**Kick-off: walking toy puppy**

Our customer supplies a discount chain that reopens its prices every year. It wants a battery puppy for children from three years up: a clap, a touch on the tail, or a toy bone offered to the nose makes it bark, light its eyes and walk. Walking straight ahead is enough.

- Volume: 100,000 a year.
- Works cost: at most $4.80 with the bone, without cells. Expect to be asked for less next year.
- Size: the standing dog fits a tray of 175 × 115 × 145 mm (long, wide, high).
- Mass: at most 320 g with cells and bone.
- Supply: 3 V from ordinary alkaline cells, at least two hours of walking per set.
- Pace: half a metre of smooth table in 15 s.
- The bone works by either end, from 5 mm before the nose.
- A child will hold a leg while the dog walks. That must not damage the drive.
- Safety: EN 71-1 and EN IEC 62115. Anything a child can grip withstands a 90 N pull; the back withstands a 110 N press. The tail also takes 30 N from a child's hand. Cells are reached only with a tool, and a reversed cell does no harm.
- Use: indoors, on tables and hard floors.

We mould plastics and assemble toys by hand. Side slides in a mould cost extra and need a good reason. The line works with screwdrivers and simple presses, and nobody there has time to adjust a mechanism by feel.

---

**What has to move, and how hard**

The cost limit settles the drive first. Two motors would let the dog steer, but nobody asks for that, and a second motor brings a second gear train. One motor therefore moves all four legs.

If the hind legs only swung on fixed hips, each paw would drag forward as hard as it pushes back. So I hang each hind leg on a crank pin with 3 mm throw and let a fork at its top run on a fixed post 14 mm above the crank axis. The pin lifts the paw by 6 mm as it returns, and the leg swings about 12° each way (sin⁻¹ 3/14). The cranks stand half a turn apart. The fore legs only swing: a link from each hind leg's pin drives a 15 mm lever, which gives 11 to 12° each way. Hind paws get rubber soles to push; fore paws stay bare ABS and skate.

Each half turn moves a hind paw back by about 19 mm (2 × 46 mm × sin 12°). The motor is a brushed size 130, giving 8,000 rpm at 0.7 mN m. Through 81:1 the cranks turn at 99 rpm, so the dog covers 2 × 19 × 1.65 = 63 mm/s without slip. The brief needs 33.

At the 320 g limit, the whole weight on one hind paw asks for 3.1 N × 3 mm = 9 mN m. Dragging the fore paws adds about 5. The train gives 0.7 × 81 × 0.65, about 37 mN m. With one stage fewer, 27:1, there would be about 13, which leaves nothing for friction in the linkage.

**Fitting the train between the legs**

Laid crosswise, the motor is 34.5 mm long with its shaft and rear bearing, while the ribs of the two links run only 21 mm apart. It lies lengthwise instead, 15 mm across its flats, and an 8-tooth pinion drives a 24-tooth crown gear. Three spur stages of 30 to 10 follow, module 0.5, all in acetal. The crown gear and the two compound gears run on plain 2 mm steel pins, and the cranks' hubs run straight in the ABS gearbox; no bearings are bought.

The held leg decides the next piece. A stalled motor draws four times its running current, so it could put 0.7 × 4 × 81 × 0.65 = 147 mN m on the output gear. That is 20 N on a tooth 2.2 mm wide, or 20 / (2.2 × 0.5 × 0.3) = 61 MPa, close to the yield of acetal. So the output gear rides on a ring with six 45° ridges under a spring. The spring rises from 8.4 to 9.6 N as they ride out, so at 9.6 N × 4.2 mm × 1.5 it slips near 60 mN m, and the tooth sees 24 MPa. Ring, gear, spring and cap are staked into one cartridge, so the line has nothing to set.

**A press on the back**

The 110 N press acts behind the middle, and the dog settles onto both hind paws. They take 47 N each; I use 55. The paw touches the floor 33 mm from the middle plane and the slider's plate lies at 14 mm, so 55 N × 19 mm = 1.0 N m tries to tilt each leg. A crank pin alone would have to carry that into the gearbox. Instead the fork bears on a 7.5 mm washer head over the post, and two wings on the slider bear on the torso wall, each after 0.2 mm of play. The pin keeps mainly the shear. A rib under the back bears on the gearbox near the crank, so the box doesn't hang on its four locating pegs alone.

**Cells, senses and wires**

The dog draws about 0.5 A on average. AAA cells, at some 800 mAh, last 1.6 hours and miss the target. AA cells, at about 1,800 mAh, last 3.6. Two lie side by side in the belly behind a door with a captive M2 screw and a steel nut. A shoulder beside each plus contact lets only a cell's pip touch it, and the board blocks reversed current as well.

The tail rocks on trunnions and presses a tactile switch by about 1 mm; the switch closes at 0.7, and stops in the torso take a harder push. A microphone sits under a hole in the back. For the bone I choose a reed switch in the muzzle: it needs no window and draws no current while it waits. Each end of the bone holds a 10 × 10 mm magnet. Magnets that strong must never come loose, so the bone is both cemented and screwed.

The head is fixed, so no wire flexes. Leads run near the torso's seam, out through a notch in the neck, and up to one board on top of it. The five plugs all differ, so none can go into the wrong socket.

**Shells that the line can close**

At this volume the shells are moulded ABS, mostly 1.6 mm thick, with draft in their curves. A tub with a lid would hide the linkage during assembly. I split the torso on its middle plane, so each half takes its two legs from outside, and slider, lever and link from inside, in full view. Crank, link, slider and lever are each the same piece on both sides, which saves four moulds. Almost every piece leaves a straight-opening mould; the mask needs slides for its temple tabs. Whether they earn that cost is open: tabs level with the mask's rim, without rivet heads, might do without slides, and the mould maker must be asked.

The gearbox is built first, then both torso halves. Gearbox, board, switches and tail go into the left half, the leads are soldered, and the right half closes over them. Here one crank pin must enter its slider unseen. Its tapered nose finds the bore from 1.5 mm off. The plugs go in from above, and the head closes round the neck with four screws. The parent opens only the battery door; repairs start with the head screws.

**Check against the brief**

- Size: met. 155 × 101 × 130 mm, in a tray of 175 × 115 × 145; a pressed tail adds about 2.5 mm to the length.
- Mass: to be weighed. I expect about 277 g: 208 for the dog, 46 for the cells and 23 for the bone. To allow 12 g for the bone would be too little, as its two magnets alone weigh that much.
- Supply and two hours: 3 V met; 3.6 hours calculated, to be tested.
- Pace: to be tested. Reckoned at the paws' middles, the dog balances on one hind paw only if its centre of mass lies within 27 mm of the fore paws' contact line. Cells and gearbox pull it further back, so I expect it to rock toward the lifted paw, which then drags lightly. The centre of mass has to be worked out from the pieces; if it does lie too far back, weight must move forward or the hind paws closer together.
- Clap, tail and bone: to be tested. I estimate 2 mT at the reed switch with the bone 7 mm away.
- Held leg: the clutch covers it by calculation; its slipping torque is to be tested.
- 90 N pull: to be tested. The nose screw has about 3 mm of full thread, π × 2.2 × 3 × 20 MPa = 415 N. The chest ornament's neck sees 90 N / 7.9 mm² = 11 MPa. Soles, crown strip and tongue depend on cement, and the slotted tabs that hold the paws are slender. The tabs' bending and the cemented areas must be calculated before the moulds are cut.
- 110 N press: to be tested. With a plate of 2.1 mm the slider would see about 68 MPa, which is about acetal's yield, so it might stay bent. Its plate is therefore 2.6 mm thick, for 68 × (2.1 / 2.6)² = 44 MPa. The torso wall is only 0.2 mm away, so wall and hind legs stand 0.5 mm further out than the thinner plate would need.
- 30 N on the tail: to be tested. It puts about 145 N on the stops (30 × 34 / 7), and only 1 to 1.6 mm of wall stands behind the tail's bores. The stress in that wall, and in the 2.2 mm thick stops, still needs a sum; whatever is loaded beyond the strength of ABS must get thicker.
- Cells behind a tool, reversed cells: met by the screwed door, the shoulders and the board. The shoulders stand 0.7 mm before the plus contacts (0.95 − 0.25), so a pip of 1 mm or more reaches them and a flat end doesn't.
- EN 71-1 and EN IEC 62115 as a whole: to be tested.
- Cost: not costed; pieces, bought parts and labour must be priced against the $4.80 before release. One motor, plain plastic bearings, shared linkage pieces and straight-opening moulds serve it.

One more compromise stays: the pinion is pressed on with 2% strain (2.00 on 1.96 mm), so its grip after long storage needs a test.

design.py (build123d, millimetres) builds the pieces and their assembly, and ends with product, the parts list, where each made piece names the folder of its shop programs. Its other words: bodies: what moves as one, the first standing still; joins: how the copies of a body hold; joints: a tree, each at 0 in the pose drawn; stops: copies that meet at the end of a range; loops: pins that close a linkage; couples: gears, screws, belts and cables; followers: pushed along until they touch; cables: drawn only; order: each copy with the way it comes from, and how far; show: about six seconds of the product at work; along: threaded on before the wire is fixed; beside: lies by the product; yearly: how many are made in a year; spec: the ratings, loads, sizes and flows of such a product; turn: leaves its place by turning; drives: what moves each axis; balances: it walks, flies, swims or balances. Part 1 of 3:

FILE: design.py
"""Magic Pet Dog: a walking toy puppy. One motor turns two cranks; sliders carry the hind legs and links swing the fore legs."""

import math
from bisect import bisect
from functools import cache
from itertools import accumulate

from build123d import *


WALL, DRAFT, RIB, RIB_DRAFT = 1.6, 1.5, 1.2, 0.6
FIT, RUN, PRESS = 0.1, 0.2, 0.05  # play of a seat, play of a pivot, grip of a press fit
LEAD, PEG_LEAD = 0.4, 1  # lead-in chamfers: of pins, bores and grooves, and of the gearbox's pegs
SCAR = 0.5  # the most that a gate leaves standing; a pocket or a flat keeps it off a face that runs or seats
LEFT, RIGHT = 1, -1
SIDE = Plane.XZ  # its normal points to the dog's left; depths along it are measured from the middle
ADD, CUT = Mode.ADD, Mode.SUBTRACT

# Thread-forming screws 2.2, with their bosses and wells
SCREW_D, PILOT_D, CLEAR_D, HEAD_D, HEAD_H = 2.2, 1.7, 2.4, 4.2, 1.8
BOSS_D, WELL_D, TUBE_D = 4.4, 4.7, 7.1
SHORT, MEDIUM, LONG = 6.5, 8, 9.5
FLANGE_D, FLANGE_T, FLANGE_HEAD_H, STUBBY = 7.5, 0.5, 1.6, 5  # those with a washer head keep the linkage together
DOWEL_D, DOWEL_H, DOWEL_BOSS_D = 2, 2, 4
LIP_H, LIP_INSET = 1.2, 0.85

# Head: two domes on one seam. Outlines run (across, up, fullness); fullness 2 is an ellipse, 3 is full.
SEAM_X = -17  # place of the seam
SEAM = Plane.YZ.offset(SEAM_X)
HEAD_HALF = [(0, 113.3), (16, 112.3), (30.3, 104), (39, 88), (42.5, 69), (39, 50), (24.7, 37), (0, 32.7)]
FACE_FULL, FACE_DEPTH, FACE_APEX_Z = (2.5, 2.45, 2.15, 2.05, 2.1, 2.3, 2.75, 3), 46.5, 70
BACK_FULL, BACK_DEPTH, BACK_APEX_Z = (2.1, 2, 2, 2.05, 2.3, 2.3, 2.2, 2.05), 29, 76
TUFTS, TUFT_SPREAD = [(-17, -6, 41, 56, 3), (-21, -17, 35.5, 44.5, 1.8), (-23, -21, 29, 101.5, 1.2)], 4.2  # from x, to x, y, z, height
MARK_HALF, MARK_H = [(0, 99.7), (2.2, 100.2), (4.6, 103), (6, 107.3), (2.4, 105.8), (0, 109.3)], 0.35
HUB_AT, HUB_SIZE, HUB_LEAN, HUB_FRONT, HUB_BACK = (31.8, 96.8), (5.5, 8.4), 32, 3.5, 8
HUB_ROOM = [(-15, 0.7), (4.6, 0.25), (7.1, -0.6), (8.3, -2)]  # behind the seam, beyond the hub's outline
EAR_ROOT, EAR_ROOT_X = (3.4, 5.2), -13.5  # oval key
EAR_HEEL, EAR_HEEL_OUT, EAR_HEEL_X, EAR_HEEL_L = (5.7, 8), 1, -12, 9.2  # the swelling behind the ear that carries its key
HEAD_SCREWS, HEAD_SCREW_X, NECK_GAP = [(30, 57), (19, 102)], -13.9, 0.7
HEAD_LIP_Z = (47, 88)
SPEAKER_D, SPEAKER_H, SPEAKER_MAGNET_D, SPEAKER_X, SPEAKER_Z = 27, 5, 14, 1, 87.5
GRILLE_D, GRILLE_PITCH, STRAP_SPAN, STRAP_W, FOAM_D, FOAM_T, FOAM_GAP = 2, 4.5, 37, 7, 7, 1.5, 1

# Mask: its edge on the face, from the bridge round the left eye to the muzzle
MASK_HALF = [(-60, 0, 95.6), (-58, -10, 96.3), (-51, -20.5, 99), (-42, -28, 100), (-32.5, -35, 95.7), (-25, -39.5, 89), (-21.5, -42, 80.5), (-24, -43, 73.5),
             (-30, -42.5, 66.5), (-38, -40, 60.3), (-46.5, -36, 57.6), (-53.5, -30.5, 60), (-58, -24.5, 66), (-61.5, -16.5, 75), (-64, -8, 80.3), (-65, 0, 81.5)]
MASK_CENTRE, MASK_GAP, MASK_PLATE, MASK_RIM, MASK_TAB_H, MASK_RIM_W = (-19, 0, 78), 0.06, 1.4, 1.9, 1.5, 1.6
MASK_TAB, RIVET_AT, RIVET_D, RIVET_H = [(-24, 86), (-17.4, 83.7), (-17.4, 78), (-25, 73.8)], (-19.4, 80.6), 2.8, 0.5
MASK_SCREW, MASK_SCREW_X = (8, 89), -54.5
EYE_AT, EYE_WAY, EYE_D, EYE_DOME_R = (-47.1, -32.8, 82), (-0.58, -0.78, 0.23), 28, 42
LENS_WALL, LENS_SEAT, LENS_FLANGE_D, EYE_WINDOW_D = 1.2, 4.5, 29.8, 30.6
CUP_DEPTH, CUP_NECK, CUP_RIM, LED_D, FILM_D, FILM_T = 12, 2.5, 1.3, 3, 25.2, 0.2

# Muzzle, nose and tongue
MUZZLE_X = -56.5
MUZZLE = Plane.YZ.offset(MUZZLE_X)
JAW_HALF, JAW_DEPTH, JAW_APEX_Z = [(0, 80, 3), (11.5, 75.5, 2.6), (17.3, 62, 2.4), (12.5, 49.8, 2.6), (0, 46, 3.2)], 11.5, 58
SNOUT_HALF = [(0, 60.6, 3), (3.5, 59, 2.7), (9, 59.3, 2.3), (14.6, 64.5, 2), (13.2, 72.5, 2.1), (7.3, 78, 3), (0, 79.6, 4)]
SNOUT_DEPTH, SNOUT_APEX_Z = 19, 70
MOUTH_HALF, MOUTH_FLOOR, MOUTH_FLARE = [(0, 65), (7.5, 65), (12.6, 63), (11, 57), (6.3, 52.6), (0, 51.3)], 4, 14
NOSE_X, NOSE_DEPTH, NOSE_APEX_Z = -69.5, 9, 74
NOSE_HALF = [(0, 80.2, 2.3), (4.6, 79.5, 2.2), (7.3, 76.2, 2.2), (5.7, 70.5, 2.4), (2.4, 66.5, 2.6), (0, 65.6, 2.6)]
TONGUE_HALF, TONGUE_DEPTH, TONGUE_APEX_Z = [(0, 56, 2.2), (4.3, 56.3, 2.2), (7, 55.5, 2.4), (4.6, 52.9, 3), (0, 51.7, 3.5)], 7.8, 53.5
MUZZLE_SCREW, MUZZLE_WIRE_Z, MUZZLE_WIRE_D = (7, 65.5), 72, 8
REED_D, REED_L, REED_X, REED_Z, REED_REST_W = 2, 14, -58.5, 69.7, 2.4  # it points at the nose

# Ears: a leaf in a plane that faces forward and outward
EAR_AT, EAR_TURN, EAR_TILT = (-10, -37.2, 106), 40, 5
EAR = [(-14.4, 3), (-12, 9.6), (-7, 15.8), (-0.8, 20.8), (6, 23.8), (11.4, 23.2), (15.4, 18), (17.2, 9), (16, -2), (12, -12), (6.2, -18.3), (0, -19), (-7.5, -14.5), (-13.3, -6)]
EAR_DEPTH, EAR_RIM, EAR_APEX = 7.5, 2.1, (-2, 3)
EAR_TUFT, EAR_TUFT_H = [(-31, 100.3), (-34, 101.5), (-36, 105.6), (-33.4, 107.6), (-34.4, 112.3), (-33.5, 116), (-31.2, 111.3), (-29.3, 105.3)], 0.6

# Crown strip
CROWN = [(-38, 104, 5), (-37, 113, 5), (-33.7, 118, 4.6), (-26, 119.2, 4.2), (-16, 118, 3.8), (-6, 114.6, 3.6), (3.5, 107.6, 3.6), (6.5, 99, 3.6), (-4, 91, 3.6), (-28, 91, 4)]
CROWN_HALF_W, CROWN_APEX, CROWN_STEP_X, CROWN_STEP = 11.5, (-19, 103), -30.5, 0.7
CROWN_KEY, CROWN_KEY_Z, CROWN_GAP = (7, 1.6), 109.2, 0.6

# Torso
TORSO = [(-28, 22.5, 2.4), (-33, 45, 2.5), (-16, 60.5, 2.4), (11, 65.7, 2.4), (39.5, 57.5, 2.4), (54.5, 37, 2.4), (53.5, 18.5, 2.8), (44, 8, 3.2), (16, 8.2, 2.9), (-12, 12.3, 2.8)]
TORSO_HALF_W, TORSO_APEX = 28, (8, 38)
RECESS = [(1, 5), (6, 19), (7.6, 32), (11.5, 42), (21.3, 45.8), (32, 44.5), (42, 40), (51, 32), (61, 18), (52, -4), (22, -6)]
RECESS_FLOOR, HIP_WINDOW_D = 17.4, 15.2
ARMPIT = [(-31, 24), (-25, 28), (-22.6, 32), (-18.5, 33.4), (-13.5, 30.5), (-9.5, 24), (-8.3, 16), (-14, 7), (-28, 10)]
ARMPIT_FLOOR, LEG_ROOM, LEG_ROOM_FLOOR = 17, [(-34, 23.4), (-14.5, 23.4), (-11.5, 19), (-11.5, 5), (-34, 5)], 11.8
DECK_Z = 66.5  # the top of the neck, which carries the board
NECK, NECK_HALF_W = [(-28, 42), (-36.6, 50), (-36.6, DECK_Z), (4.4, DECK_Z), (4.4, 42)], 17
NECK_HOLE_Z, NECK_HOLE, LUG_T, LUG_H, LUG_FOOT, LUG_GUSSET = 61.5, (5.6, 6), 3, 9, 11, 26
RUMP_SCREW = (50.7, 24)
TORSO_SCREWS = {RIGHT: [(-29.8, 55), (11.5, 59.3), (43.8, 46)], LEFT: [RUMP_SCREW]}  # by the side of their heads
TORSO_LIPS = [(16, 24, 52, 68), (37, 46, 51, 62), (-36, -26, 29, 41)]  # x from, x to, z from, z to
ORNAMENT_AT, ORNAMENT_LEAN, ORNAMENT_D, ORNAMENT_NECK_D = (-29, 24.7), 26, 5.4, 3.4
ORNAMENT_WING, ORNAMENT_WING_D, ORNAMENT_WING_H = 3, 3.4, 2.1
ORNAMENT_FLATS, ORNAMENT_GROOVE = 2.6, (-2.1, 0.3)
TAIL = [(51, 35.5, 4.2), (56.3, 37.5, 5.6), (60.7, 41.3, 6.8), (64, 45.8, 7.6), (66.3, 50.4, 8.1), (67.6, 54.6, 8.4)]  # x, z, radius
TAIL_PANEL, TAIL_STEP, TAIL_WALL = [(45, 30), (57.5, 34), (64.5, 39.8), (69, 46.5), (71.3, 54.5), (56, 58.5), (45, 45)], 0.4, 1.4
TAIL_PIVOT, TAIL_HUB_R, TAIL_HUB_W, TRUNNION_D, TRUNNION_H, TRUNNION_CORE_END = (50.2, 35.5), 4.4, 5.7, 4, 3, 11.5
FINGER_X, FINGER_T, FINGER_Z, TAIL_PRESS, STOP_T, STOP_TOPS = 47.5, 3.2, 27.9, 8, 2.2, (29.1, 30)

# Bay for two AA cells (IEC R6, 14.5 x 50.5 at most), in the belly
BAY_AT, BAY_TILT, BAY_HALF_L, BAY_HALF_W, BAY_TOP, BAY_SILL, BAY_WALL = (18.5, 18.9), 4.5, 26.7, 15, 7.5, -3, 1.5
CELL_D, CELL_L, CELL_Y, CELL_RIB_AT = 14.3, 50.3, 7.4, -17
DOOR_SCREW_AT, DOOR_TAB_END, DOOR_TAB_HALF_W, DOOR_PAD, DOOR_TONGUE = -32.6, -36.3, 4.2, 2, (2, 1.5, -4.6)
NUT_AF, NUT_H, DOOR_SCREW_D, DOOR_SCREW_L, KEEPER_D, KEEPER_T = 4, 1.6, 2, 6, 4, 0.4
STRIP_T, STRIP_W, STRIP_R, BRIDGE_TOP = 0.25, 6, 0.5, 1
PLUS, MINUS = LEFT, RIGHT  # the side of each pole at the bay's front end
TAG_TOP, FACE_TOP = {PLUS: 7, MINUS: 4.5}, {PLUS: 2.6, MINUS: 4.8}  # how high a contact reaches behind the end wall, and before it
TAG_HOLE_AT, TAG_HOLE_D, BRIDGE_W, CLIP_WINDOW = 1.7, 1, 2.5, 1
CLIP_GAP, CLIP_FREE = BAY_WALL, 3  # each clip is bent so many degrees too far, and springs onto the bay's end wall
COIL_D, COIL_TIP_D, COIL_WIRE, COIL_FREE, COIL_AT = 6, 3.6, 0.45, 7, 0.4  # conical springs: 3.8 N on the shortest cell, 5.2 N on the longest
GUARD_PROUD, GUARD_FROM = 0.95, 3.2  # a shoulder above each plus contact lets only a cell's pip reach it
CLIP_STOPS, CLIP_STOP_PROUD, WALL_TAPER = {LEFT: (GUARD_FROM, 4.9), RIGHT: (5.6, 7.2)}, 2.2, (1.5, 13)

# Electric parts in the torso: centre (x, z), the way that their face looks, and (width, depth, length)
SWITCH_AT, SWITCH_WAY, SWITCH_SIZE, SWITCH_KNOB, SWITCH_TRAVEL = (-21.4, 21.6), 222, (4, 3.7, 8.7), (1.5, 4), 2
TACT_SIZE, TACT_PLUNGER_D, TACT_PLUNGER_H, TACT_TRAVEL, TACT_TAGS, TACT_Z = (6, 3.5, 6), 3, 2, 1.3, (-1.2, 1.2), 29.6
MIC_AT, MIC_WAY, MIC_D, MIC_H, MIC_HOLE_D = (22.5, 60.9), 77, 7, 3, 1.6
BOARD_AT, BOARD_SIZE = (-16, 68.6), (37, 1.2, 31)
SOCKETS = {"battery": (-12.4, 9.7), "motor": (-11.4, -9.7), "body": (-14.4, 0), "face": (-8.6, 0.5), "speaker": (8, 12)}  # on the board
WIRE_D, WIRE_SLOT, WIRE_SLOT_DEPTH, SWITCH_SLOT_DEPTH = 0.8, 1.8, 3.6, 5.4  # the left half's ribs hold the leads in slots
WIRE_CLIP_AT, SADDLE_WAY = (-0.5, 58.6), 52

# Gear train, module 0.5, 81 to 1
MODULE, SHIFT, BACKLASH = 0.5, 0.3, 0.06
MOTOR_TEETH, CROWN_TEETH, PINION_TEETH, WHEEL_TEETH = 8, 24, 10, 30
STAGE = MODULE * (PINION_TEETH + WHEEL_TEETH) / 2
CRANK_AT, STAGE_WAYS = (31, 35), (97, 165, 217)
WHEEL_T, GEAR_H, PIN_D, PIN_L, PIN_BOSS_D = 2, 7.5, 2, 18, 3.8
CROWN_R, CROWN_TIP, CROWN_ROOT, CROWN_T, CROWN_HUB_D, CROWN_HUB_END, CROWN_WAIST = (5.8, 7), 1.75, 2.7, 1.2, 6.4, -3, -1
CROWN_TOOTH = ((0.24, 0.46), (0.14, 0.78))  # half widths at tip and root, inside and outside
SECOND_W, THIRD_W, OUTPUT_W, OUTPUT_T = -7.5, -5.3, -1.3, 2.2
CLUTCH_R, CLUTCH_T, CLUTCH_SLEEVE_D, CLUTCH_SLEEVE_H, CLUTCH_TEETH, CLUTCH_TOOTH, STAKE_H = 5.2, 1.6, 5.4, 7.4, 6, 0.6, 0.5
SPRING_D, SPRING_WIRE, SPRING_COILS, SPRING_FREE, SPRING_CAP_D, SPRING_CAP_T = 7, 0.6, 2.5, 8.5, 8, 1
GATE_R, GATE_POCKET_D, GATE_POCKET_DRAFT = 3.4, 1.8, 20
SHAFT_AF, SHAFT_L = 3, 21
MOTOR_D, MOTOR_FLATS, MOTOR_L, MOTOR_BELL, MOTOR_BOSS, MOTOR_SHAFT_D, MOTOR_SHAFT_L = 20, 15, 25, (10, 2), (6, 1.6), 2, 7.5  # size 130
MOTOR_BACK, MOTOR_TAG = 12.2, (-23.3, 3, 12.5)
PINION_FROM, PINION_HUB, PINION_L, PINION_BORE = 3.8, (5.2, 1.8), 4.4, 1.96
BOX_IN, BOX_OUT, BOX_WALL, BOX_PAD, GEAR_ROOM_R, CROWN_ROOM_R = 7.7, 9.2, 1.3, 10, 8.3, 7.6
BOX_SCREWS, BOX_PEGS, POST_D, POST_END = [(19.5, 32.4), (6.1, 51), (-14, 55.3)], [(-5, 34.5), (10, 47)], 4, 19.5
BOX_DOWELS, BOX_DOWEL_H, PEG_CORE_END, TIMING_MARK = [(20.7, 37), (-5, 54.4)], 3, 24.4, (8.3, 1.2)

# Cranks, sliders, links and levers: depths from the middle
THROW, LEVER, GUIDE, GUIDE_LEAN = 3, 15, 14, 12
HUB_D, HUB_END, DISC, LINK_W, LEVER_W, SLIDER_W = 7, 6.3, (9.4, 11.1), (11.3, 12.9), (13, 15.1), (13, 15.6)
PIN_END, HIP_SEAT, SLIDER_END = 21.7, 23.9, 25.4
CRANK_PIN_D, CRANK_NOSE, CRANK_CORE_D, EYE_R, DOG_W, DOG_H, HIP_DOG_D = 5.2, (2.8, 2.5), 1.6, 4.3, 2.8, 2.2, 7.4
FORK_HALF_W, WING_FROM, FORK_TIP, FORK_OVER, FORK_BEVEL, FORK_PAD, GUIDE_END = 9, 1.2, 4.4, 1.2, (4.1, 2), [(5.6, 2.4), (9.4, 7)], 11.6
LINK_BOSS_D, LINK_EYE_R, LINK_BAR, LINK_RIB, LINK_RIB_FROM, LEVER_R = 7.2, 4.9, 4.6, (1.6, 0.8, 2), 13.5, 3.7
JOURNAL_D, JOURNAL_AF, LEVER_HUB_R, LEVER_HUB_END = 7.2, 5.8, 4.3, 11.2

# Fore legs: (distance down the leg, radius)
SHOULDER, KNOB_R, KNOB_END = (-19, -21, 29), 4.1, 25
LEG_LEAN, LEG_SPLAY, RING_LEAN, RING_SPLAY = 19, 10, 30, 8
LEG = [(0, 3), (3.1, 3), (4.2, 6.8), (4.9, 7.5), (9.3, 8.6), (9.7, 10), (11.6, 10.3), (12.1, 9.3), (14, 9.65), (14.1, 9.4), (30, 11.1)]
LEG_HOLLOW, LEG_WALL = [(5, 1), (6.6, 6.1), (13, 7.8), (30, 9.6)], 1.5
CUFF, CUFF_STEP = [(-45, 21.5), (-22, 12), (-19, 15.5), (-5, 9), (-5, -5), (-45, -5)], 0.35
LEG_FLAT = [(-34, 19.8), (-19, 22.7), (-6, 20.2), (-6, 40), (-34, 40)]  # clears the chest
LEG_SCREW, LEG_DOWEL, LEG_END_Z, LEG_END_SLOPE = (-24.3, 15), (-20.8, 23.8), 6.8, 13

# Hind legs
HAUNCH = [(9, 24), (12.6, 38), (25.5, 42), (39, 36.5), (47.8, 25), (47.3, 13.5), (32, 8.8), (14.5, 11)]
HAUNCH_FULL = {LEFT: (2.3, 2.4, 2.5, 2.4, 2.3, 2.2, 2.4, 2.4), RIGHT: (3, 2.25, 1.6, 1.7, 2.1, 2.2, 2.4, 2.8)}
HAUNCH_DEPTH, HAUNCH_APEX, HAUNCH_WALL = {LEFT: 9.5, RIGHT: 11}, (29, 23), 1.7
ARMOUR, ARMOUR_STEP = [(0, 35), (10, 34), (16, 32.3), (20.5, 29), (23.5, 22), (27, 15), (31, 10), (31, 0), (0, 0)], 0.7
KNEE_RIB, KNEE_RIB_H = [(21.8, 25), (20.3, 20.5), (22.3, 14.8), (26.5, 14.8), (27.5, 17)], 0.35
HIP_BOSS, HIP_BOSS_D, HIP_BOSS_W, HIP_BOSS_TURN, CAP_D, CAP_SUNK, KNEE_DOWEL = (41.3, 22), 11, 36.1, 28, 6.7, 0.8, (15.5, 23)

# Paws, in their own middle plane: (toward the heel, up, fullness). Paws, legs and haunches each have a seam
FORE, HIND = "fore", "hind"
ANKLE, TOE_OUT = {FORE: (-26, -26), HIND: (26, -31.5)}, {FORE: 19, HIND: 16}
TOE = {FORE: [(-22, 1, 2), (-19.4, 8.6, 2), (-11, 12.2, 2), (0, 8.6, 2), (5, 1, 2), (-8, -9, 2)],
       HIND: [(-25.3, 1, 2), (-22.8, 10.3, 2), (-13.5, 14.2, 2), (-1, 10, 2), (5, 1, 2), (-9, -9, 2)]}
PAD = {FORE: [(-20.4, 1, 2.9), (-17.7, 8.2, 2.7), (-8.5, 11, 2.7), (3, 8.2, 2.7), (9.8, 6, 2.3), (10.4, 0, 2.1), (-4, -9, 2.6)],
       HIND: [(-23.6, 1, 2.9), (-21, 9.8, 2.7), (-9, 13.3, 2.8), (6, 12.3, 2.6), (15, 9.4, 2), (16.3, 1, 1.9), (-3, -10, 2.6)]}
PAD_HALF_W, TOE_HALF_W, PAW_APEX, PAW_WALL = {FORE: 13.2, HIND: 14}, 9.3, {FORE: (-8.5, 2), HIND: (-10.5, 2)}, 1.4
ROCKER_R, ROCKER_AT, SOLE_T = 170, {FORE: -13, HIND: -7}, {FORE: 0, HIND: 1}
PAW_SCREW, PAW_DOWEL, TONGUE_T, ANKLE_PLAY = {FORE: (-9.5, 4.8), HIND: (-8, 5.8)}, {FORE: (-17.6, 3), HIND: (-21, 4.5)}, 2, 0.2
ANKLE_TAB, ANKLE_SLOT = [(-2.6, 1.9), (-2.6, -1.9), (-1.8, -2.7), (2.4, -2.7), (3.4, -1.7)], [(-1.3, -1.25), (2, -1.25), (2, 1.25), (-1.3, 1.25)]
ANKLE_ROOT = {FORE: [(-1.5, 7.6), (-8.6, 9.4)], HIND: [(-2, 9.8), (-10.5, 11.6)]}
HEEL, SEAT_DROP = [(-13, 15), (-13, 7.4), (3.5, 3.8), (3.5, -2), (20, -2), (20, 15)], 1  # what carries the fore leg's seat
SOLE_HALF = [(-23, 0), (-22.4, 4), (-20.7, 7.5), (-17.5, 10.6), (-10, 12.2), (1, 10.6), (9.5, 7.2), (13.5, 3.6), (14.5, 0)]

# Bone
BONE_L, BONE_W, BONE_T, BONE_SHAFT_D, BONE_AT, BONE_TURN = 70, 35, 20, 17, (62, 66), -42
BONE_FLARE, BONE_END = (20, 9.2), 31.5
MAGNET_D, MAGNET_H, MAGNET_X, BONE_SCREW_X = 10, 10, 21.5, 9  # one in each end, north outward; either end closes the reed switch from 7 before the nose (2 mT)


# Places that follow from the sizes

def polar(at, length, angle):
    return at[0] + length * math.cos(math.radians(angle)), at[1] + length * math.sin(math.radians(angle))


def bearing(a, b):
    return math.degrees(math.atan2(b[1] - a[1], b[0] - a[0]))


def frame(at, angle=0.0, depth=0.0):
    """A plane beside SIDE with its origin at (x, z), and its X turned up by the angle."""
    x, z = polar((0, 0), 1, angle)
    return Plane((at[0], -depth, at[1]), x_dir=(x, 0, z), z_dir=SIDE.z_dir)


def sided(plane, side):
    """The plane of a left piece, or that of its mirror image on the right."""
    flip = lambda v: Vector(v.X, side * v.Y, v.Z)
    return Plane(flip(plane.origin), x_dir=flip(plane.x_dir), z_dir=flip(plane.z_dir) * side)


def outward(at, angle, depth, side):
    """Places a flat piece on either side, with its Z pointing outward."""
    return frame(at, angle, side * depth).location * Rot(0 if side == LEFT else 180, 0, 0)


def meshed(turn, teeth, way, mates):
    """How far the mate of a turned gear is turned, when it lies that way from it."""
    return way + 180 + 180 / mates + (way - turn) * teeth / mates


THIRD_AT = polar(CRANK_AT, STAGE, STAGE_WAYS[0])
SECOND_AT = polar(THIRD_AT, STAGE, STAGE_WAYS[1])
CROWN_AT = polar(SECOND_AT, STAGE, STAGE_WAYS[2])
MOTOR_AT = (CROWN_AT[0] - MOTOR_BACK, CROWN_AT[1])
GUIDE_AT = polar(CRANK_AT, GUIDE, 90 + GUIDE_LEAN)
PIVOT_AT = (SHOULDER[0], SHOULDER[2])
LEVER_TURN = bearing(CRANK_AT, PIVOT_AT) - 90 - math.degrees(math.asin(LEVER / math.dist(CRANK_AT, PIVOT_AT))) + 360  # square to the link at mid swing
LEVER_END = polar(PIVOT_AT, LEVER, LEVER_TURN)
CRANK_TURN = {LEFT: LEVER_TURN + 180, RIGHT: LEVER_TURN}  # half a turn apart
HIP_AT = {side: polar(CRANK_AT, THROW, turn) for side, turn in CRANK_TURN.items()}
SLIDER_TURN = {side: bearing(hip, GUIDE_AT) for side, hip in HIP_AT.items()}
LINK_L = math.dist(HIP_AT[LEFT], LEVER_END)
THIRD_TURN = meshed(LEVER_TURN, WHEEL_TEETH, STAGE_WAYS[0], PINION_TEETH)
SECOND_TURN = meshed(THIRD_TURN, WHEEL_TEETH, STAGE_WAYS[1], PINION_TEETH)
CROWN_TURN = meshed(SECOND_TURN, WHEEL_TEETH, STAGE_WAYS[2], PINION_TEETH)
PINION_TURN = (CROWN_TURN - 180) * CROWN_TEETH / MOTOR_TEETH + 180 / MOTOR_TEETH
BAY = frame(BAY_AT, -BAY_TILT)
BAY_UP = Plane(BAY.origin, x_dir=BAY.x_dir, z_dir=BAY.y_dir)
NUT_AT = BAY_SILL + RIB + NUT_H / 2
TACT_AT = (FINGER_X - TACT_PLUNGER_H - TACT_SIZE[1] / 2, TACT_Z)
COIL_L = 2 * (BAY_HALF_L - STRIP_T) - CELL_L
SPRING_L = CLUTCH_SLEEVE_H - SPRING_CAP_T - OUTPUT_T
FAR = 60  # beyond any shell


# Plain features

def slope(angle):
    return math.tan(math.radians(angle))


def post(plane, at, d, start, end, draft=RIB_DRAFT):
    """A round post along the plane's normal, d across at its start; it widens toward its end by the draft."""
    base = Plane(plane.from_local_coords((*at, start)), x_dir=plane.y_dir + plane.x_dir * 0.3, z_dir=plane.z_dir * math.copysign(1, end - start))
    return Solid.make_cone(d / 2, d / 2 + abs(end - start) * slope(draft), abs(end - start), base) if draft else Solid.make_cylinder(d / 2, abs(end - start), base)


def prism(plane, points, start, end, by=0.0, draft=0.0, along=None):
    """A polygon drawn along the plane's normal, grown by so much at its start; it widens toward its end by the draft."""
    corners = [Vector(*p[:2]) for p in points]
    way = math.copysign(1, sum(a.cross(b).Z for a, b in zip(corners, corners[1:] + corners[:1])))
    outs = [(b - a).cross(Vector(0, 0, way)).normalized() for a, b in zip(corners, corners[1:] + corners[:1])]
    ring = lambda at, grown: [plane.from_local_coords(p + (a + b) * (grown / (1 + a.dot(b)))) + (along or plane.z_dir) * at for p, a, b in zip(corners, outs[-1:] + outs, outs)]
    low, high = ring(start, by), ring(end, by + abs(end - start) * slope(draft))
    sides = [[low[k - 1], low[k], high[k], high[k - 1]] for k in range(len(low))]
    return Solid(Shell([Face(Wire.make_polygon(f)) for f in (low, high, *sides)])).fix()


def block(plane, xs, ys, start, end, draft=RIB_DRAFT, by=0.0):
    return prism(plane, [(xs[0], ys[0]), (xs[1], ys[0]), (xs[1], ys[1]), (xs[0], ys[1])], start, end, by, draft)


def pilot(plane, at, mouth, bottom):
    """The cored hole of a thread-forming screw."""
    return post(plane, at, PILOT_D - abs(mouth - bottom) * slope(RIB_DRAFT), bottom, mouth)


def span(size, middle=0.0):
    return middle - size / 2, middle + size / 2


def pair(at):
    return [at, (-at[0], at[1])]


def turned(profile):
    """A profile of (radius, height), turned about Z."""
    return Solid.revolve(Face(Wire.make_polygon([(r, 0, z) for r, z in profile])), 360, Axis.Z)


def spindle(plane, at, rows):
    """A round body along the plane's normal, through rows of (diameter, depth)."""
    base = Plane(plane.from_local_coords((*at, 0)), x_dir=plane.y_dir + plane.x_dir * 0.3, z_dir=plane.z_dir)
    return base.location * turned([(0, rows[0][1]), *[(d / 2, depth) for d, depth in rows], (0, rows[-1][1])])


def peg(plane, at, d, root, tip, draft=RIB_DRAFT, lead=LEAD):
    """A pin, d across behind the chamfer of its tip."""
    return spindle(plane, at, [(d + 2 * abs(tip - root) * slope(draft), root), (d, tip - math.copysign(lead, tip - root)), (d - 2 * lead, tip)])


def bore(plane, at, d, mouth, bottom, draft=RIB_DRAFT, lead=LEAD):
    """A hole, d across at its bottom, with a chamfer at its mouth."""
    way, wide = math.copysign(1, bottom - mouth), d + 2 * abs(bottom - mouth) * slope(draft)
    return spindle(plane, at, [(wide + 2 * lead + FIT, mouth - way * FIT / 2), (wide, mouth + way * lead), (d, bottom)])


def groove(plane, xs, ys, bottom):
    """A slot that opens at the torso's seam, with a lead-in."""
    return [block(plane, xs, ys, bottom, -2), block(plane, xs, ys, 2 * LEAD, -LEAD / 2, 25)]


def holder(plane, size, gap=None):
    """Two grooved rails across the torso, which hold a small part by its sides. With a gap for a screw they hold a nut by its flats, and its corner is the lead-in."""
    width, depth, length = size
    inner = gap / 2 if gap else width / 2 - 1
    rails = [block(plane, (way * inner, way * (width / 2 + FIT + RIB)), span(depth + RUN + 2 * RIB), -1, FAR / 2) for way in (1, -1)]
    slot, lead_in = groove(plane, span(width + RUN), span(depth + RUN), length / 2 + FIT)
    return [rail - slot if gap else rail - [slot, lead_in] for rail in rails]


# Flowing bodies

def both(half):
    """A closed outline from its half, which starts and ends on the centre line."""
    return [*half, *[(-p[0], *p[1:]) for p in half[-2:0:-1]]]


def loop(points, count):
    """Samples of the closed cubic spline through the points."""
    n, poles = len(points), points
    for _ in range(24):
        poles = [[(6 * p - a - b) / 4 for p, a, b in zip(points[k], poles[k - 1], poles[(k + 1) % n])] for k in range(n)]
    places = [divmod(n * (k + 0.5) / count, 1) for k in range(count)]
    shares = lambda t: ((1 - t) ** 3, 4 - 6 * t * t + 3 * t ** 3, 1 + 3 * t * (1 + t - t * t), t ** 3)
    return [Vector(*(sum(w * poles[(int(k) + j - 1) % n][i] for j, w in enumerate(shares(t))) / 6 for i in range(len(points[0])))) for k, t in places]


def inset(rim, by):
    """The samples of a closed outline, moved inward."""
    way = math.copysign(1, sum(a.X * b.Y - a.Y * b.X for a, b in zip(rim, rim[1:] + rim[:1])))
    runs = [rim[(k + 1) % len(rim)] - rim[k - 1] for k in range(len(rim))]
    return [p + Vector(-t.Y, t.X).normalized() * by * way for p, t in zip(rim, runs)]


def wire(points):
    """A smooth closed wire through the points."""
    way = (points[1] - points[-1]) * (2 / 3) - (points[2] - points[-2]) * (1 / 12)
    return Wire([Edge.make_spline([*points, points[0]], [way, way], parameters=list(range(len(points) + 1)), scale=False)])


def ruled(rings):
    """A solid of straight-ruled faces from ring to ring; the first and the last ring are flat."""
    edges = [wire(ring).edge() for ring in rings]
    faces = [Face.make_surface_from_curves(a, b) for a, b in zip(edges, edges[1:])]
    return Solid(Shell([Face(Wire([edges[0]])), *faces, Face(Wire([edges[-1]]))])).fix()


def plug(plane, outline, start, end, by=0.0, draft=0.0, count=32):
    """A smooth outline drawn along the plane's normal, grown by so much at its start; it widens toward its end by the draft."""
    rim = loop(outline, count)
    return ruled([[plane.from_local_coords((p.X, p.Y, at)) for p in inset(rim, -by - abs(at - start) * slope(draft))] for at in (start, end)])


def dome(plane, outline, height, apex, wall=0.0, count=32, rings=16, along=None, swell=None):
    """Half a rounded body: the outline on the plane closes toward the apex, with draft. With wall it is so much smaller all round."""
    rim, apex, high = inset(loop(outline, count), wall), Vector(*apex), abs(height) - wall
    full = sum(p.Z for p in rim) / count
    fine = [(math.cos(t) ** (2 / full), math.sin(t) ** (2 / full)) for t in (k * math.pi / 1600 for k in range(800)) if math.cos(t) ** (2 / full) > 0.06]
    run = [0, *accumulate(math.dist(a, b) for a, b in zip(fine, fine[1:]))]
    sections = []
    for k in range(rings):
        rise, ring = fine[bisect(run, run[-1] * k / (rings - 1)) - 1][1], []
        for p in rim:
            out = Vector(p.X, p.Y) - apex
            flat = apex + out * (1 - rise ** p.Z) ** (1 / p.Z) * (1 - slope(DRAFT) * rise * high / out.length)
            spot = plane.from_local_coords(flat) + (along or plane.z_dir) * math.copysign(rise * high, height)
            ring.append(swell(spot) if swell else spot)
        sections.append(wire(ring))
    return Solid.make_loft(sections)


def tufted(p):
    """Raises the fur tufts on the cheeks, and the mound under each ear's hub."""
    lift = sum(high * math.exp(-((abs(p.Y) - y) ** 2 + (p.Z - z) ** 2 + max(x0 - p.X, p.X - x1, 0) ** 2 * 0.6) / TUFT_SPREAD ** 2) for x0, x1, y, z, high in TUFTS)
    return p + Vector(0, p.Y, p.Z - FACE_APEX_Z).normalized() * lift


def head_dome(fulls, depth, apex_z, wall):
    outline = both([(*p, full) for p, full in zip(HEAD_HALF, fulls)])
    if wall == 0:
        return dome(SEAM, outline, depth, (0, apex_z), 0, 84, 18, swell=tufted)
    return dome(SEAM, outline, depth, (0, apex_z), wall, 42)


@cache
def face_body(wall=0.0):
    return head_dome(FACE_FULL, -FACE_DEPTH, FACE_APEX_Z, wall)


@cache
def back_body(wall=0.0):
    return head_dome(BACK_FULL, BACK_DEPTH, BACK_APEX_Z, wall)


def hub_oval(size, side, out=0.0):
    """An oval about the ear's hub, or so far out from it, lying along the head's outline."""
    points = [polar(polar(HUB_AT, out + size[0] * math.cos(k * math.pi / 4), HUB_LEAN), size[1] * math.sin(k * math.pi / 4), HUB_LEAN + 90) for k in range(8)]
    return [(-side * y, z, 3.2) for y, z in points]


def hub_body(side, depth, wall=0.0):
    return dome(SEAM, hub_oval(HUB_SIZE, side), depth, (-side * HUB_AT[0], HUB_AT[1]), wall, 16)


@cache
def torso_body(side=LEFT, wall=0.0):
    return dome(SIDE, TORSO, side * TORSO_HALF_W, TORSO_APEX, wall, 40)


def mask_cone(by=0.0):
    """All that lies within the mask's edge, as seen from the middle of the head; by moves the edge inward."""
    centre = Vector(*MASK_CENTRE)
    rim = loop([*MASK_HALF, *[(x, -y, z) for x, y, z in MASK_HALF[-2:0:-1]]], 60)
    rim = [p + (rim[(k + 1) % len(rim)] - rim[k - 1]).cross(p - centre).normalized() * by for k, p in enumerate(rim)]
    inner, outer = ([centre + (p - centre) * f for p in rim] for f in (0.75, 1.15))
    return ruled([[Vector(SEAM_X + 5, p.Y, p.Z) for p in inner], inner, outer, [Vector(NOSE_X - 20, p.Y, p.Z) for p in outer]])


def eye_plane(side):
    """At the crown of the lens, looking out."""
    return Plane((EYE_AT[0], side * EYE_AT[1], EYE_AT[2]), x_dir=(-side * EYE_WAY[1], EYE_WAY[0], 0), z_dir=(EYE_WAY[0], side * EYE_WAY[1], EYE_WAY[2]))


def jaw_body(wall=0.0):
    return dome(MUZZLE, both(JAW_HALF), -JAW_DEPTH, (0, JAW_APEX_Z), wall)


def snout_body(wall=0.0):
    return dome(MUZZLE, both(SNOUT_HALF), -SNOUT_DEPTH, (0, SNOUT_APEX_Z), wall, 36)


def nose_body(wall=0.0):
    return dome(Plane.YZ.offset(NOSE_X), both(NOSE_HALF), -NOSE_DEPTH, (0, NOSE_APEX_Z), wall, 20)


def ear_plane():
    (x, y), (flat, up) = polar((0, 0), 1, EAR_TURN), polar((0, 0), 1, EAR_TILT)
    return Plane(EAR_AT, x_dir=(y, -x, 0), z_dir=(-x * flat, -y * flat, up))


def ear_body(wall=0.0, bowl=True):
    """The left ear's back, rolled rim and bowl as one surface, drawn along X."""
    plane, rim, apex, bead = ear_plane(), loop(EAR, 28), Vector(*EAR_APEX), EAR_RIM - wall
    ring = lambda by, f, z: wire([plane.from_local_coords(apex + (p - apex) * f) + Vector(z / plane.z_dir.X, 0, 0) for p in inset(rim, by)])
    sizes = (0.08, 0.24, 0.4, 0.55, 0.69, 0.81, 0.91)
    back = [ring(wall, f, -(EAR_DEPTH - wall) * (1 - f * f) ** 0.62) for f in sizes]
    roll = [ring(EAR_RIM - bead * math.cos(math.radians(a)), 1, bead * math.sin(math.radians(a))) for a in (-30, 10, 50, 90, 130)]
    hollow = [ring(2 * EAR_RIM - wall, f, 0.8 - (EAR_DEPTH - WALL + 0.8) * (1 - f * f) ** 0.9) for f in (0.97, 0.87, 0.74, 0.59, 0.43, 0.26, 0.08)]
    return Solid.make_loft(back + roll + (hollow if bowl else []))


@cache
def crown_body(wall=0.0):
    return dome(SIDE, CROWN, CROWN_HALF_W, CROWN_APEX, wall, 30).fuse(dome(SIDE, CROWN, -CROWN_HALF_W, CROWN_APEX, wall, 30))


def tail_body(wall=0.0):
    path = [Vector(x, 0, z) for x, z, r in TAIL]
    ways = [(path[min(k + 1, len(path) - 1)] - path[max(k - 1, 0)]).normalized() for k in range(len(path))]
    rows = [(p, way, row[2] - wall) for p, way, row in zip(path, ways, TAIL)]
    tip, way, r = rows[-1]
    rows += [(tip + way * r * math.sin(math.radians(a)), way, r * math.cos(math.radians(a))) for a in (28, 52, 72, 86)]
    return Solid.make_loft([Wire.make_circle(r, Plane(p, x_dir=(0, 1, 0), z_dir=way)) for p, way, r in rows])


def down(lean, splay):
    return Vector(-slope(lean), -slope(splay), -1).normalized()


def leg_body(rows, grow=0.0):
    """The left fore leg through its round sections, which lean further than the leg itself."""
    across = down(RING_LEAN, RING_SPLAY)
    seam = Vector(0, 1, 0) - across * across.Y
    return Solid.make_loft([Wire.make_circle(r + grow, Plane(Vector(SHOULDER) + down(LEG_LEAN, LEG_SPLAY) * s, x_dir=seam, z_dir=across)) for s, r in rows], ruled=True)


def leg_plane():
    """Where the left fore leg's halves meet; its normal points outward."""
    return Plane(SHOULDER, x_dir=(1, 0, 0), z_dir=(0, -1, slope(LEG_SPLAY)))


def paw_plane(kind):
    """The left paw's middle plane: X toward the heel, Y up, Z outward."""
    x, y = polar((0, 0), 1, TOE_OUT[kind])
    return Plane((*ANKLE[kind], 0), x_dir=(x, y, 0), z_dir=(y, -x, 0))


def depth_at(plane, at):
    """How far from the middle a slanted plane lies at (x, z)."""
    return -Axis((at[0], 0, at[1]), (0, 1, 0)).intersect(plane).Y


def rocker(kind, lift, way, draft=RIB_DRAFT):
    """All above a paw's curved underside, lifted so much; on the side of its middle plane that way points to."""
    return post(Plane.XY, (ROCKER_AT[kind], ROCKER_R), 2 * (ROCKER_R - lift), -way, way * FAR / 3, -draft)


def paw_body(kind, way, wall=0.0):
    return dome(Plane.XY, PAD[kind], way * PAD_HALF_W[kind], PAW_APEX[kind], wall, 28).fuse(dome(Plane.XY, TOE[kind], way * TOE_HALF_W, PAW_APEX[kind], wall, 24))


@cache
def haunch_body(way, wall=0.0, drawn=True):
    """The left haunch's outer (LEFT) or inner (RIGHT) half: it lies on the paw's middle plane and is drawn along Y."""
    plane = paw_plane(HIND)
    flat = lambda x, z: ((x - plane.origin.X) / plane.x_dir.X, z)
    outline = [(*flat(*p), full) for p, full in zip(HAUNCH, HAUNCH_FULL[way])]
    return dome(plane, outline, way * HAUNCH_DEPTH[way], flat(*HAUNCH_APEX), wall, 24, along=SIDE.z_dir if drawn else None)


def gear_face(teeth, shift, addendum=1.0):
    """An involute spur gear with a tooth on +X, pressure angle 20."""
    pressure, pitch = math.radians(20), MODULE * teeth / 2
    base, root, tip = pitch * math.cos(pressure), pitch - MODULE * (1.25 - shift), pitch + MODULE * (addendum + shift)
    involute = lambda a: math.tan(a) - a
    half = lambda r: math.degrees((math.pi / 2 + 2 * shift * math.tan(pressure) - BACKLASH / MODULE) / teeth + involute(pressure) - involute(math.acos(min(base / r, 1))))
    start, edges = max(base, root), []
    for k in range(teeth):
        spot = lambda r, way, tooth=k: polar((0, 0), r, tooth * 360 / teeth + way * half(r))
        edges += [Edge.make_three_point_arc(*(spot(r, way) for r in (start, (start + tip) / 2, tip))) for way in (-1, 1)]
        edges += [Edge.make_line(spot(tip, -1), spot(tip, 1)), Edge.make_line(spot(root, 1), spot(root, -1, k + 1))]
        edges += [Edge.make_line(spot(root, way), spot(start, way)) for way in (-1, 1) if start > root]
    return Face(Wire(edges))


def handed(piece, side, plane=Plane.XZ):
    """A left piece as it is, or its mirror image for the right."""
    return piece if side == LEFT else piece.mirror(plane)


# Head

def face_recesses(grow=0.0):
    """The seats of the muzzle and of the mask's two bosses."""
    seats = [post(Plane.YZ, at, BOSS_D + 3 * FIT + 2 * grow, MASK_SCREW_X + grow, NOSE_X) for at in pair(MASK_SCREW)]
    return [plug(MUZZLE, both(JAW_HALF), grow, -JAW_DEPTH, FIT + grow, RIB_DRAFT), *seats]


def eye_windows(d):
    return [post(eye_plane(side), (0, 0), d, -CUP_DEPTH, 3, 0) for side in (LEFT, RIGHT)]


def head_lip(by, start, end):
    """The inside of the head's rim along both cheeks."""
    return plug(SEAM, both(HEAD_HALF), start, end, -by, count=42) & block(SEAM, span(2 * FAR), HEAD_LIP_Z, -5, 5, 0, LIP_INSET - by)


def crown_key(by=0.0):
    return block(Plane.XY, (SEAM_X + FIT - 3 * by, SEAM_X + CROWN_KEY[0]), span(CROWN_KEY[1]), CROWN_KEY_Z - 3 * by, 2 * FAR, RIB_DRAFT, by)


def head_screws():
    """(y, z) of each screw, and the half thickness of the neck's lug that it clamps."""
    return [(at, lug) for place, lug in zip(HEAD_SCREWS, (LUG_T / 2, 0)) for at in pair(place)]


def make_face_shell():
    with BuildPart() as room:
        add(face_body(WALL))
        add([hub_body(side, -HUB_FRONT, WALL) for side in (LEFT, RIGHT)])
        add(face_recesses(WALL), mode=CUT)
        add([post(SEAM, at, BOSS_D, -lug, -FACE_DEPTH) for at, lug in head_screws()], mode=CUT)
    with BuildPart() as shell:
        add(face_body())
        add([hub_body(side, -HUB_FRONT) for side in (LEFT, RIGHT)])
        add(face_body(-MARK_H) & prism(SEAM, both(MARK_HALF), -FACE_DEPTH / 2, -FAR))
        add(room.part, mode=CUT)
        add(face_recesses(), mode=CUT)
        add(head_lip(LIP_INSET, -0.5, LIP_H) - plug(SEAM, both(HEAD_HALF), -1, 2, FIT - WALL, count=42))
        add(eye_windows(EYE_WINDOW_D), mode=CUT)
        add([torso_body(side, -NECK_GAP) for side in (LEFT, RIGHT)], mode=CUT)
        add([pilot(SEAM, at, 1, -lug - MEDIUM) for at, lug in head_screws()], mode=CUT)
        add([post(MUZZLE, at, CLEAR_D, -1, 2 * WALL + 1, 0) for at in pair(MASK_SCREW) + pair(MUZZLE_SCREW)], mode=CUT)
        add(post(MUZZLE, (0, MUZZLE_WIRE_Z), MUZZLE_WIRE_D, -1, WALL + 1, 0), mode=CUT)
    return shell.part


def back_recesses(grow=0.0):
    """The screw wells and the ears' sockets."""
    wells = [post(Plane.YZ, at, WELL_D + 2 * min(grow, RIB), HEAD_SCREW_X - grow if grow < WALL else SEAM_X + lug, SEAM_X + BACK_DEPTH) for at, lug in head_screws()]
    return wells + [plug(Plane.YZ, hub_oval(EAR_ROOT, side), EAR_ROOT_X - grow, SEAM_X + BACK_DEPTH, FIT + min(grow, RIB), RIB_DRAFT, 16) for side in (LEFT, RIGHT)]


def grille():
    centre = (0, SPEAKER_Z)
    return [centre, *(polar(centre, GRILLE_PITCH * ring, k * 60 / ring) for ring in (1, 2) for k in range(6 * ring))]


def make_head_back():
    centre, strap_x = (0, SPEAKER_Z), SPEAKER_X - SPEAKER_H - FOAM_GAP
    with BuildPart() as seat:  # the speaker's ring, with a ledge for its rim
        add(post(Plane.YZ, centre, SPEAKER_D + 2 * (FIT + RIB), SPEAKER_X - 2, FAR / 3, 1))
        add(post(Plane.YZ, centre, SPEAKER_D + 2 * FIT, SPEAKER_X, strap_x), mode=CUT)
        add(post(Plane.YZ, centre, SPEAKER_D - 1.6, strap_x, FAR / 2, -1), mode=CUT)
    with BuildPart() as room:
        add(back_body(WALL))
        add([hub_body(side, HUB_BACK, WALL) for side in (LEFT, RIGHT)])
        add([*back_recesses(WALL), seat.part], mode=CUT)
        add([post(Plane.YZ, at, BOSS_D, strap_x, FAR / 3) for at in pair((STRAP_SPAN / 2, SPEAKER_Z))], mode=CUT)
    with BuildPart() as shell:
        add(back_body())
        add([hub_body(side, HUB_BACK) for side in (LEFT, RIGHT)])
        add(room.part, mode=CUT)
        add(back_recesses(), mode=CUT)
        add(head_lip(LIP_INSET - FIT, -1, LIP_H + RUN), mode=CUT)
        add([torso_body(side, -NECK_GAP) for side in (LEFT, RIGHT)], mode=CUT)
        add([post(Plane.YZ, at, CLEAR_D, SEAM_X - 1, EAR_ROOT_X + 1, 0) for at in [at for at, lug in head_screws()] + pair(HUB_AT)], mode=CUT)
        add([pilot(Plane.YZ, at, strap_x - 1, strap_x + SHORT - 1) for at in pair((STRAP_SPAN / 2, SPEAKER_Z))], mode=CUT)
        add([post(Plane.YZ, at, GRILLE_D, SPEAKER_X, FAR / 3, 0) for at in grille()], mode=CUT)
        add(crown_key(FIT), mode=CUT)
    return shell.part


def make_speaker_strap():
    with BuildPart() as strap:
        with BuildSketch():
            SlotCenterToCenter(STRAP_SPAN, STRAP_W)
            with Locations(pair((STRAP_SPAN / 2, 0))):
                Circle(CLEAR_D / 2, mode=CUT)
        extrude(amount=WALL)
    return strap.part


def make_mask():
    with BuildPart() as mask:
        add(face_body(-MASK_RIM) & mask_cone())
        add(face_body(-MASK_TAB_H) & prism(SIDE, MASK_TAB, -FAR, FAR))
        add(face_body(-MASK_TAB_H - RIVET_H) & post(SIDE, RIVET_AT, RIVET_D, -FAR, FAR, 0))
        add(mask_cone(MASK_RIM_W) - face_body(-MASK_PLATE), mode=CUT)
        add(face_body(-MASK_GAP), mode=CUT)
        add([post(Plane.YZ, at, BOSS_D, MASK_SCREW_X, NOSE_X) & face_body(-MASK_PLATE / 2) for at in pair(MASK_SCREW)])
        add([pilot(Plane.YZ, at, MASK_SCREW_X + 1, MASK_SCREW_X - SHORT + 1) for at in pair(MASK_SCREW)], mode=CUT)
        add(eye_windows(EYE_D + FIT), mode=CUT)
    return mask.part


def make_eye_lens():
    """Its crown is the origin; the flange lies behind the mask."""
    r, inner = EYE_D / 2, EYE_D / 2 - LENS_WALL
    sag = lambda radius, at: math.sqrt(radius ** 2 - at ** 2) - EYE_DOME_R
    with BuildPart() as lens:
        with BuildSketch(Plane.XZ):
            with BuildLine():
                RadiusArc((0, 0), (r, sag(EYE_DOME_R, r)), EYE_DOME_R)
                Polyline((r, sag(EYE_DOME_R, r)), (r, -LENS_SEAT), (LENS_FLANGE_D / 2, -LENS_SEAT), (LENS_FLANGE_D / 2, -LENS_SEAT - 1), (inner, -LENS_SEAT - 1), (inner, sag(EYE_DOME_R - LENS_WALL, inner)))
                RadiusArc((0, -LENS_WALL), (inner, sag(EYE_DOME_R - LENS_WALL, inner)), EYE_DOME_R - LENS_WALL)
                Line((0, -LENS_WALL), (0, 0))
            make_face()
        revolve(axis=Axis.Z)
    return lens.part

def make_light_cup():
    rim, seat, neck = EYE_D / 2 - LENS_WALL - FIT / 2, -LENS_SEAT - 1, (LED_D + FIT) / 2
    with BuildPart() as cup:
        with BuildSketch(Plane.XZ):
            Polygon((rim, seat + CUP_RIM), (rim - 1, seat + CUP_RIM), (rim - 1, seat - 0.2), (neck, CUP_NECK - CUP_DEPTH), (neck, -CUP_DEPTH), (neck + RIB, -CUP_DEPTH), (neck + RIB, CUP_NECK - CUP_DEPTH - 0.9),
                    (rim - 0.5, seat - 1.1), (rim + 1, seat - 1.1), (rim + 1, seat), (rim, seat), align=None)
        revolve(axis=Axis.Z)
    return cup.part


def make_iris_film():
    """Milky film under the clear lens. It spreads the LED's light, and carries the eye's print, which leaves the iris translucent."""
    with BuildPart() as film:
        with BuildSketch():
            Circle(FILM_D / 2)
        extrude(amount=FILM_T)
    return film.part


def nose_seat(grow=0.0):
    return plug(Plane.YZ, both(NOSE_HALF), NOSE_X + grow, NOSE_X - NOSE_DEPTH, FIT / 2 + grow, RIB_DRAFT, 20)


def tongue_tab(by=0.0):
    return block(MUZZLE, span(6), span(1.6, TONGUE_APEX_Z + 0.7), 3 * by - FIT, -MOUTH_FLOOR - 0.5, RIB_DRAFT, by)


def make_muzzle():
    with BuildPart() as room:
        add(snout_body(WALL))
        add(nose_seat(WALL), mode=CUT)
        add([post(MUZZLE, at, BOSS_D, 0, -SNOUT_DEPTH) for at in pair(MUZZLE_SCREW)], mode=CUT)
        add(block(Plane.YZ, span(REED_REST_W), (SNOUT_HALF[0][1], REED_Z - REED_D / 4), MUZZLE_X - 1, NOSE_X) - post(Plane.YZ, (0, REED_Z), REED_D + FIT / 2, NOSE_X, MUZZLE_X, 0.3), mode=CUT)  # the reed switch's rest
    with BuildPart() as muzzle:
        add(jaw_body())
        add(plug(MUZZLE, both(MOUTH_HALF), -MOUTH_FLOOR, -JAW_DEPTH - 1, 0, MOUTH_FLARE, 30), mode=CUT)
        add(snout_body())
        add(room.part, mode=CUT)
        add([nose_seat(), tongue_tab(FIT / 2)], mode=CUT)
        add(block(MUZZLE, (JAW_HALF[2][0] - SCAR, FAR), (0, 2 * FAR), 0, -JAW_DEPTH, DRAFT), mode=CUT)  # the gate's flat, down in the face's seat
        add([pilot(MUZZLE, at, 1, -MEDIUM) for at in pair(MUZZLE_SCREW)], mode=CUT)
        add(post(Plane.YZ, (0, NOSE_APEX_Z), CLEAR_D, NOSE_X - 1, NOSE_X + WALL + 1, 0), mode=CUT)
    return muzzle.part


def make_nose():
    with BuildPart() as nose:
        add(nose_body())
        add(nose_body(WALL) - post(Plane.YZ, (0, NOSE_APEX_Z), BOSS_D, NOSE_X, NOSE_X - NOSE_DEPTH), mode=CUT)
        add(pilot(Plane.YZ, (0, NOSE_APEX_Z), NOSE_X + 1, NOSE_X - SHORT), mode=CUT)
    return nose.part


def make_tongue():
    with BuildPart() as tongue:
        add(dome(MUZZLE.offset(-MOUTH_FLOOR), both(TONGUE_HALF), -TONGUE_DEPTH, (0, TONGUE_APEX_Z), count=24))
        add(tongue_tab())
    return tongue.part


def hub_room(grow=0.0):
    """The left ear's hollow round the hub."""
    rim = loop(hub_oval(HUB_SIZE, LEFT), 16)
    return ruled([[SEAM.from_local_coords((p.X, p.Y, at + grow)) for p in inset(rim, -by - grow)] for at, by in HUB_ROOM])


def ear_heel():
    y, z = polar(HUB_AT, EAR_HEEL_OUT, HUB_LEAN)
    return dome(Plane.YZ.offset(EAR_HEEL_X), hub_oval(EAR_HEEL, LEFT, EAR_HEEL_OUT), EAR_HEEL_L, (-y, z), count=16)


def ear_key(end, by=0.0):
    return plug(Plane.YZ, hub_oval(EAR_ROOT, LEFT), EAR_ROOT_X, end, by - FIT / 2, RIB_DRAFT, 16)


def make_ear(side):
    """A heel behind the leaf joins it to its key, and lies on the head."""
    with BuildPart() as ear:
        add(ear_body())
        add(ear_body().translate((-EAR_TUFT_H, 0, 0)) & prism(Plane.YZ, EAR_TUFT, SEAM_X, 5))
        add(ear_heel() - ear_body(WALL / 2, bowl=False) - block(ear_plane(), span(FAR), span(FAR), -1, FAR / 4, 0))
        add(back_body(-RUN), mode=CUT)
        add(plug(SEAM, both(HEAD_HALF), 0.5, -FAR / 4, RUN + FIT, count=42), mode=CUT)
        add(hub_room(), mode=CUT)
        add(ear_key(0) & ear_heel().fuse(block(Plane.YZ, span(2 * FAR), (0, 2 * FAR), SEAM_X, EAR_HEEL_X + 1, 0)))
        add(pilot(Plane.YZ, (-HUB_AT[0], HUB_AT[1]), EAR_ROOT_X - 1, EAR_ROOT_X + LONG - 1), mode=CUT)
    return handed(ear.part, side)


def make_crown_strip():
    """Cemented to the head back; the face slides out from under it."""
    with BuildPart() as strip:
        add(crown_body() & block(SIDE, (CROWN_STEP_X, FAR), (0, 3 * FAR), -FAR, FAR, 0))
        add(crown_body(CROWN_STEP))
        add(crown_body(CROWN_STEP + RIB), mode=CUT)
        add([face_body(-CROWN_GAP), back_body(-MASK_GAP)], mode=CUT)
        add(crown_key() & crown_body(RIB))
    return strip.part


# Torso

def torso_recesses(side, grow=0.0):
    """The hollows for the haunch and the fore leg, and the screw wells."""
    thin = min(grow, RIB)
    hollows = [plug(SIDE, RECESS, RECESS_FLOOR - grow, FAR / 2, grow, DRAFT, 33), plug(SIDE, ARMPIT, ARMPIT_FLOOR - grow, FAR / 2, grow, DRAFT, 27),
               prism(SIDE, LEG_ROOM, LEG_ROOM_FLOOR - thin, FAR / 2, thin, RIB_DRAFT)]
    return hollows + [post(SIDE, at, WELL_D + 2 * thin, WALL - grow, FAR / 2) for at in TORSO_SCREWS[side]]


def neck_body(wall=0.0):
    return prism(SIDE, NECK, 0, NECK_HALF_W - wall, -wall, -1)


def torso_lip(by, start, end):
    zones = [block(SIDE, lip[:2], lip[2:], -5, 5, 0, LIP_INSET - by) for lip in TORSO_LIPS]
    return [plug(SIDE, TORSO, start, end, -by, count=40) & zone for zone in zones]


def door_plan(by, start, end, draft=0.0):
    """The battery door's outline, drawn up from the belly; its ends follow the draft of the torso."""
    lean = lambda half: half * slope(RIB_DRAFT)
    half = [(BAY_HALF_L + lean(BAY_HALF_W), 0), (BAY_HALF_L, BAY_HALF_W), (-BAY_HALF_L, BAY_HALF_W), (-BAY_HALF_L - lean(BAY_HALF_W - DOOR_TAB_HALF_W), DOOR_TAB_HALF_W), (DOOR_TAB_END, DOOR_TAB_HALF_W), (DOOR_TAB_END - lean(DOOR_TAB_HALF_W), 0)]
    return prism(BAY_UP, half + [(a, -w) for a, w in half[-2:0:-1]], start, end, by, draft)


def nut_plane():
    return BAY.shift_origin(BAY.from_local_coords((DOOR_SCREW_AT, NUT_AT)))


def ornament_plane():
    """On the chest, looking out."""
    x, z = polar((0, 0), 1, 180 + ORNAMENT_LEAN)
    return Plane((ORNAMENT_AT[0], 0, ORNAMENT_AT[1]), x_dir=(-z, 0, x), z_dir=(x, 0, z))


def clip_stop(side, by=0.0):
    """A tongue of the bay's front wall. It crosses the seam, into a notch of the other half, and stops that half's contact."""
    xs = (-BAY_HALF_L - BAY_WALL, GUARD_PROUD - BAY_HALF_L - FIT) if side == PLUS else (-BAY_HALF_L - BAY_WALL - 1, -BAY_HALF_L - FIT)
    reach = CELL_Y - STRIP_W / 2 - RUN
    if by:
        return groove(BAY, span(2 * BAY_WALL + 1, -BAY_HALF_L - BAY_WALL / 2), (CLIP_STOPS[side][0] - by, CLIP_STOPS[side][1] + by), reach + by)
    return block(BAY, xs, CLIP_STOPS[side], CELL_Y / 2, -reach, -1)


def battery_bay(side):
    """The roof and the end walls, which taper toward the seam so that the contacts slide on."""
    end, deep, (taper_l, taper) = BAY_HALF_L + BAY_WALL, FAR / 2, WALL_TAPER
    with BuildPart() as bay:
        for way in (1, -1):
            wall = (way * BAY_HALF_L, way * end), (-deep, BAY_TOP + 1)
            add([block(BAY, *wall, CELL_Y, deep), block(BAY, *wall, CELL_Y, taper_l, -RIB_DRAFT), block(BAY, *wall, taper_l, -0.5, -taper, (taper_l - CELL_Y) * slope(RIB_DRAFT))])
        add(clip_stop(-side, FIT), mode=CUT)
        add(block(BAY, (-end, end), (BAY_TOP, BAY_TOP + RIB), -1, deep))
        guard = (-side * (BAY_HALF_L + BAY_WALL / 2), -side * (BAY_HALF_L - GUARD_PROUD + FIT)), CLIP_STOPS[PLUS]
        add(block(BAY, *guard, -1, deep))
        if side == MINUS:
            add(block(BAY, (-end - CLIP_STOP_PROUD, -BAY_HALF_L - BAY_WALL / 2), CLIP_STOPS[MINUS], -1, deep))
        add(block(BAY, span(RIB, CELL_RIB_AT), (BAY_SILL, BAY_TOP + 1), BAY_HALF_W, deep))
        add(block(BAY, span(2 * FAR), (-FAR, BAY_SILL - RUN), DOOR_TAB_HALF_W + RUN, -2), mode=CUT)
        add(block(BAY, span(2 * FAR), (BAY_SILL - CLIP_WINDOW, BAY_SILL), CELL_Y + STRIP_W / 2 + RUN, -2), mode=CUT)  # the contacts' clips are captive in this slot
        add(block(SIDE, span(11, CRANK_AT[0]), span(GEAR_ROOM_R, CRANK_AT[1] - GEAR_ROOM_R), BOX_OUT + RUN, -2), mode=CUT)  # the gearbox dips into the roof
    return bay.part


def lever_room():
    return post(SIDE, PIVOT_AT, 2 * LEVER_HUB_R + RUN, LEVER_W[1] + FIT, -2)


def saddle_plane():
    """Where a rib of the back bears on the gearbox; its X points away from it."""
    return frame(polar(THIRD_AT, GEAR_ROOM_R + BOX_WALL + RUN, SADDLE_WAY), SADDLE_WAY)


def wire_slots(side):
    """The leads of the tail switch and the microphone are pressed into these, near the seam and far from the cranks."""
    slots = [groove(saddle_plane(), (RIB, RIB + WIRE_SLOT), span(2 * WALL), WIRE_SLOT_DEPTH), groove(frame(WIRE_CLIP_AT), span(2 * WALL), span(WIRE_SLOT), WIRE_SLOT_DEPTH),
             groove(frame(TACT_AT), span(RIB), (0, TACT_SIZE[0]), SWITCH_SLOT_DEPTH)]
    return [solid for slot in slots for solid in slot] if side == LEFT else []
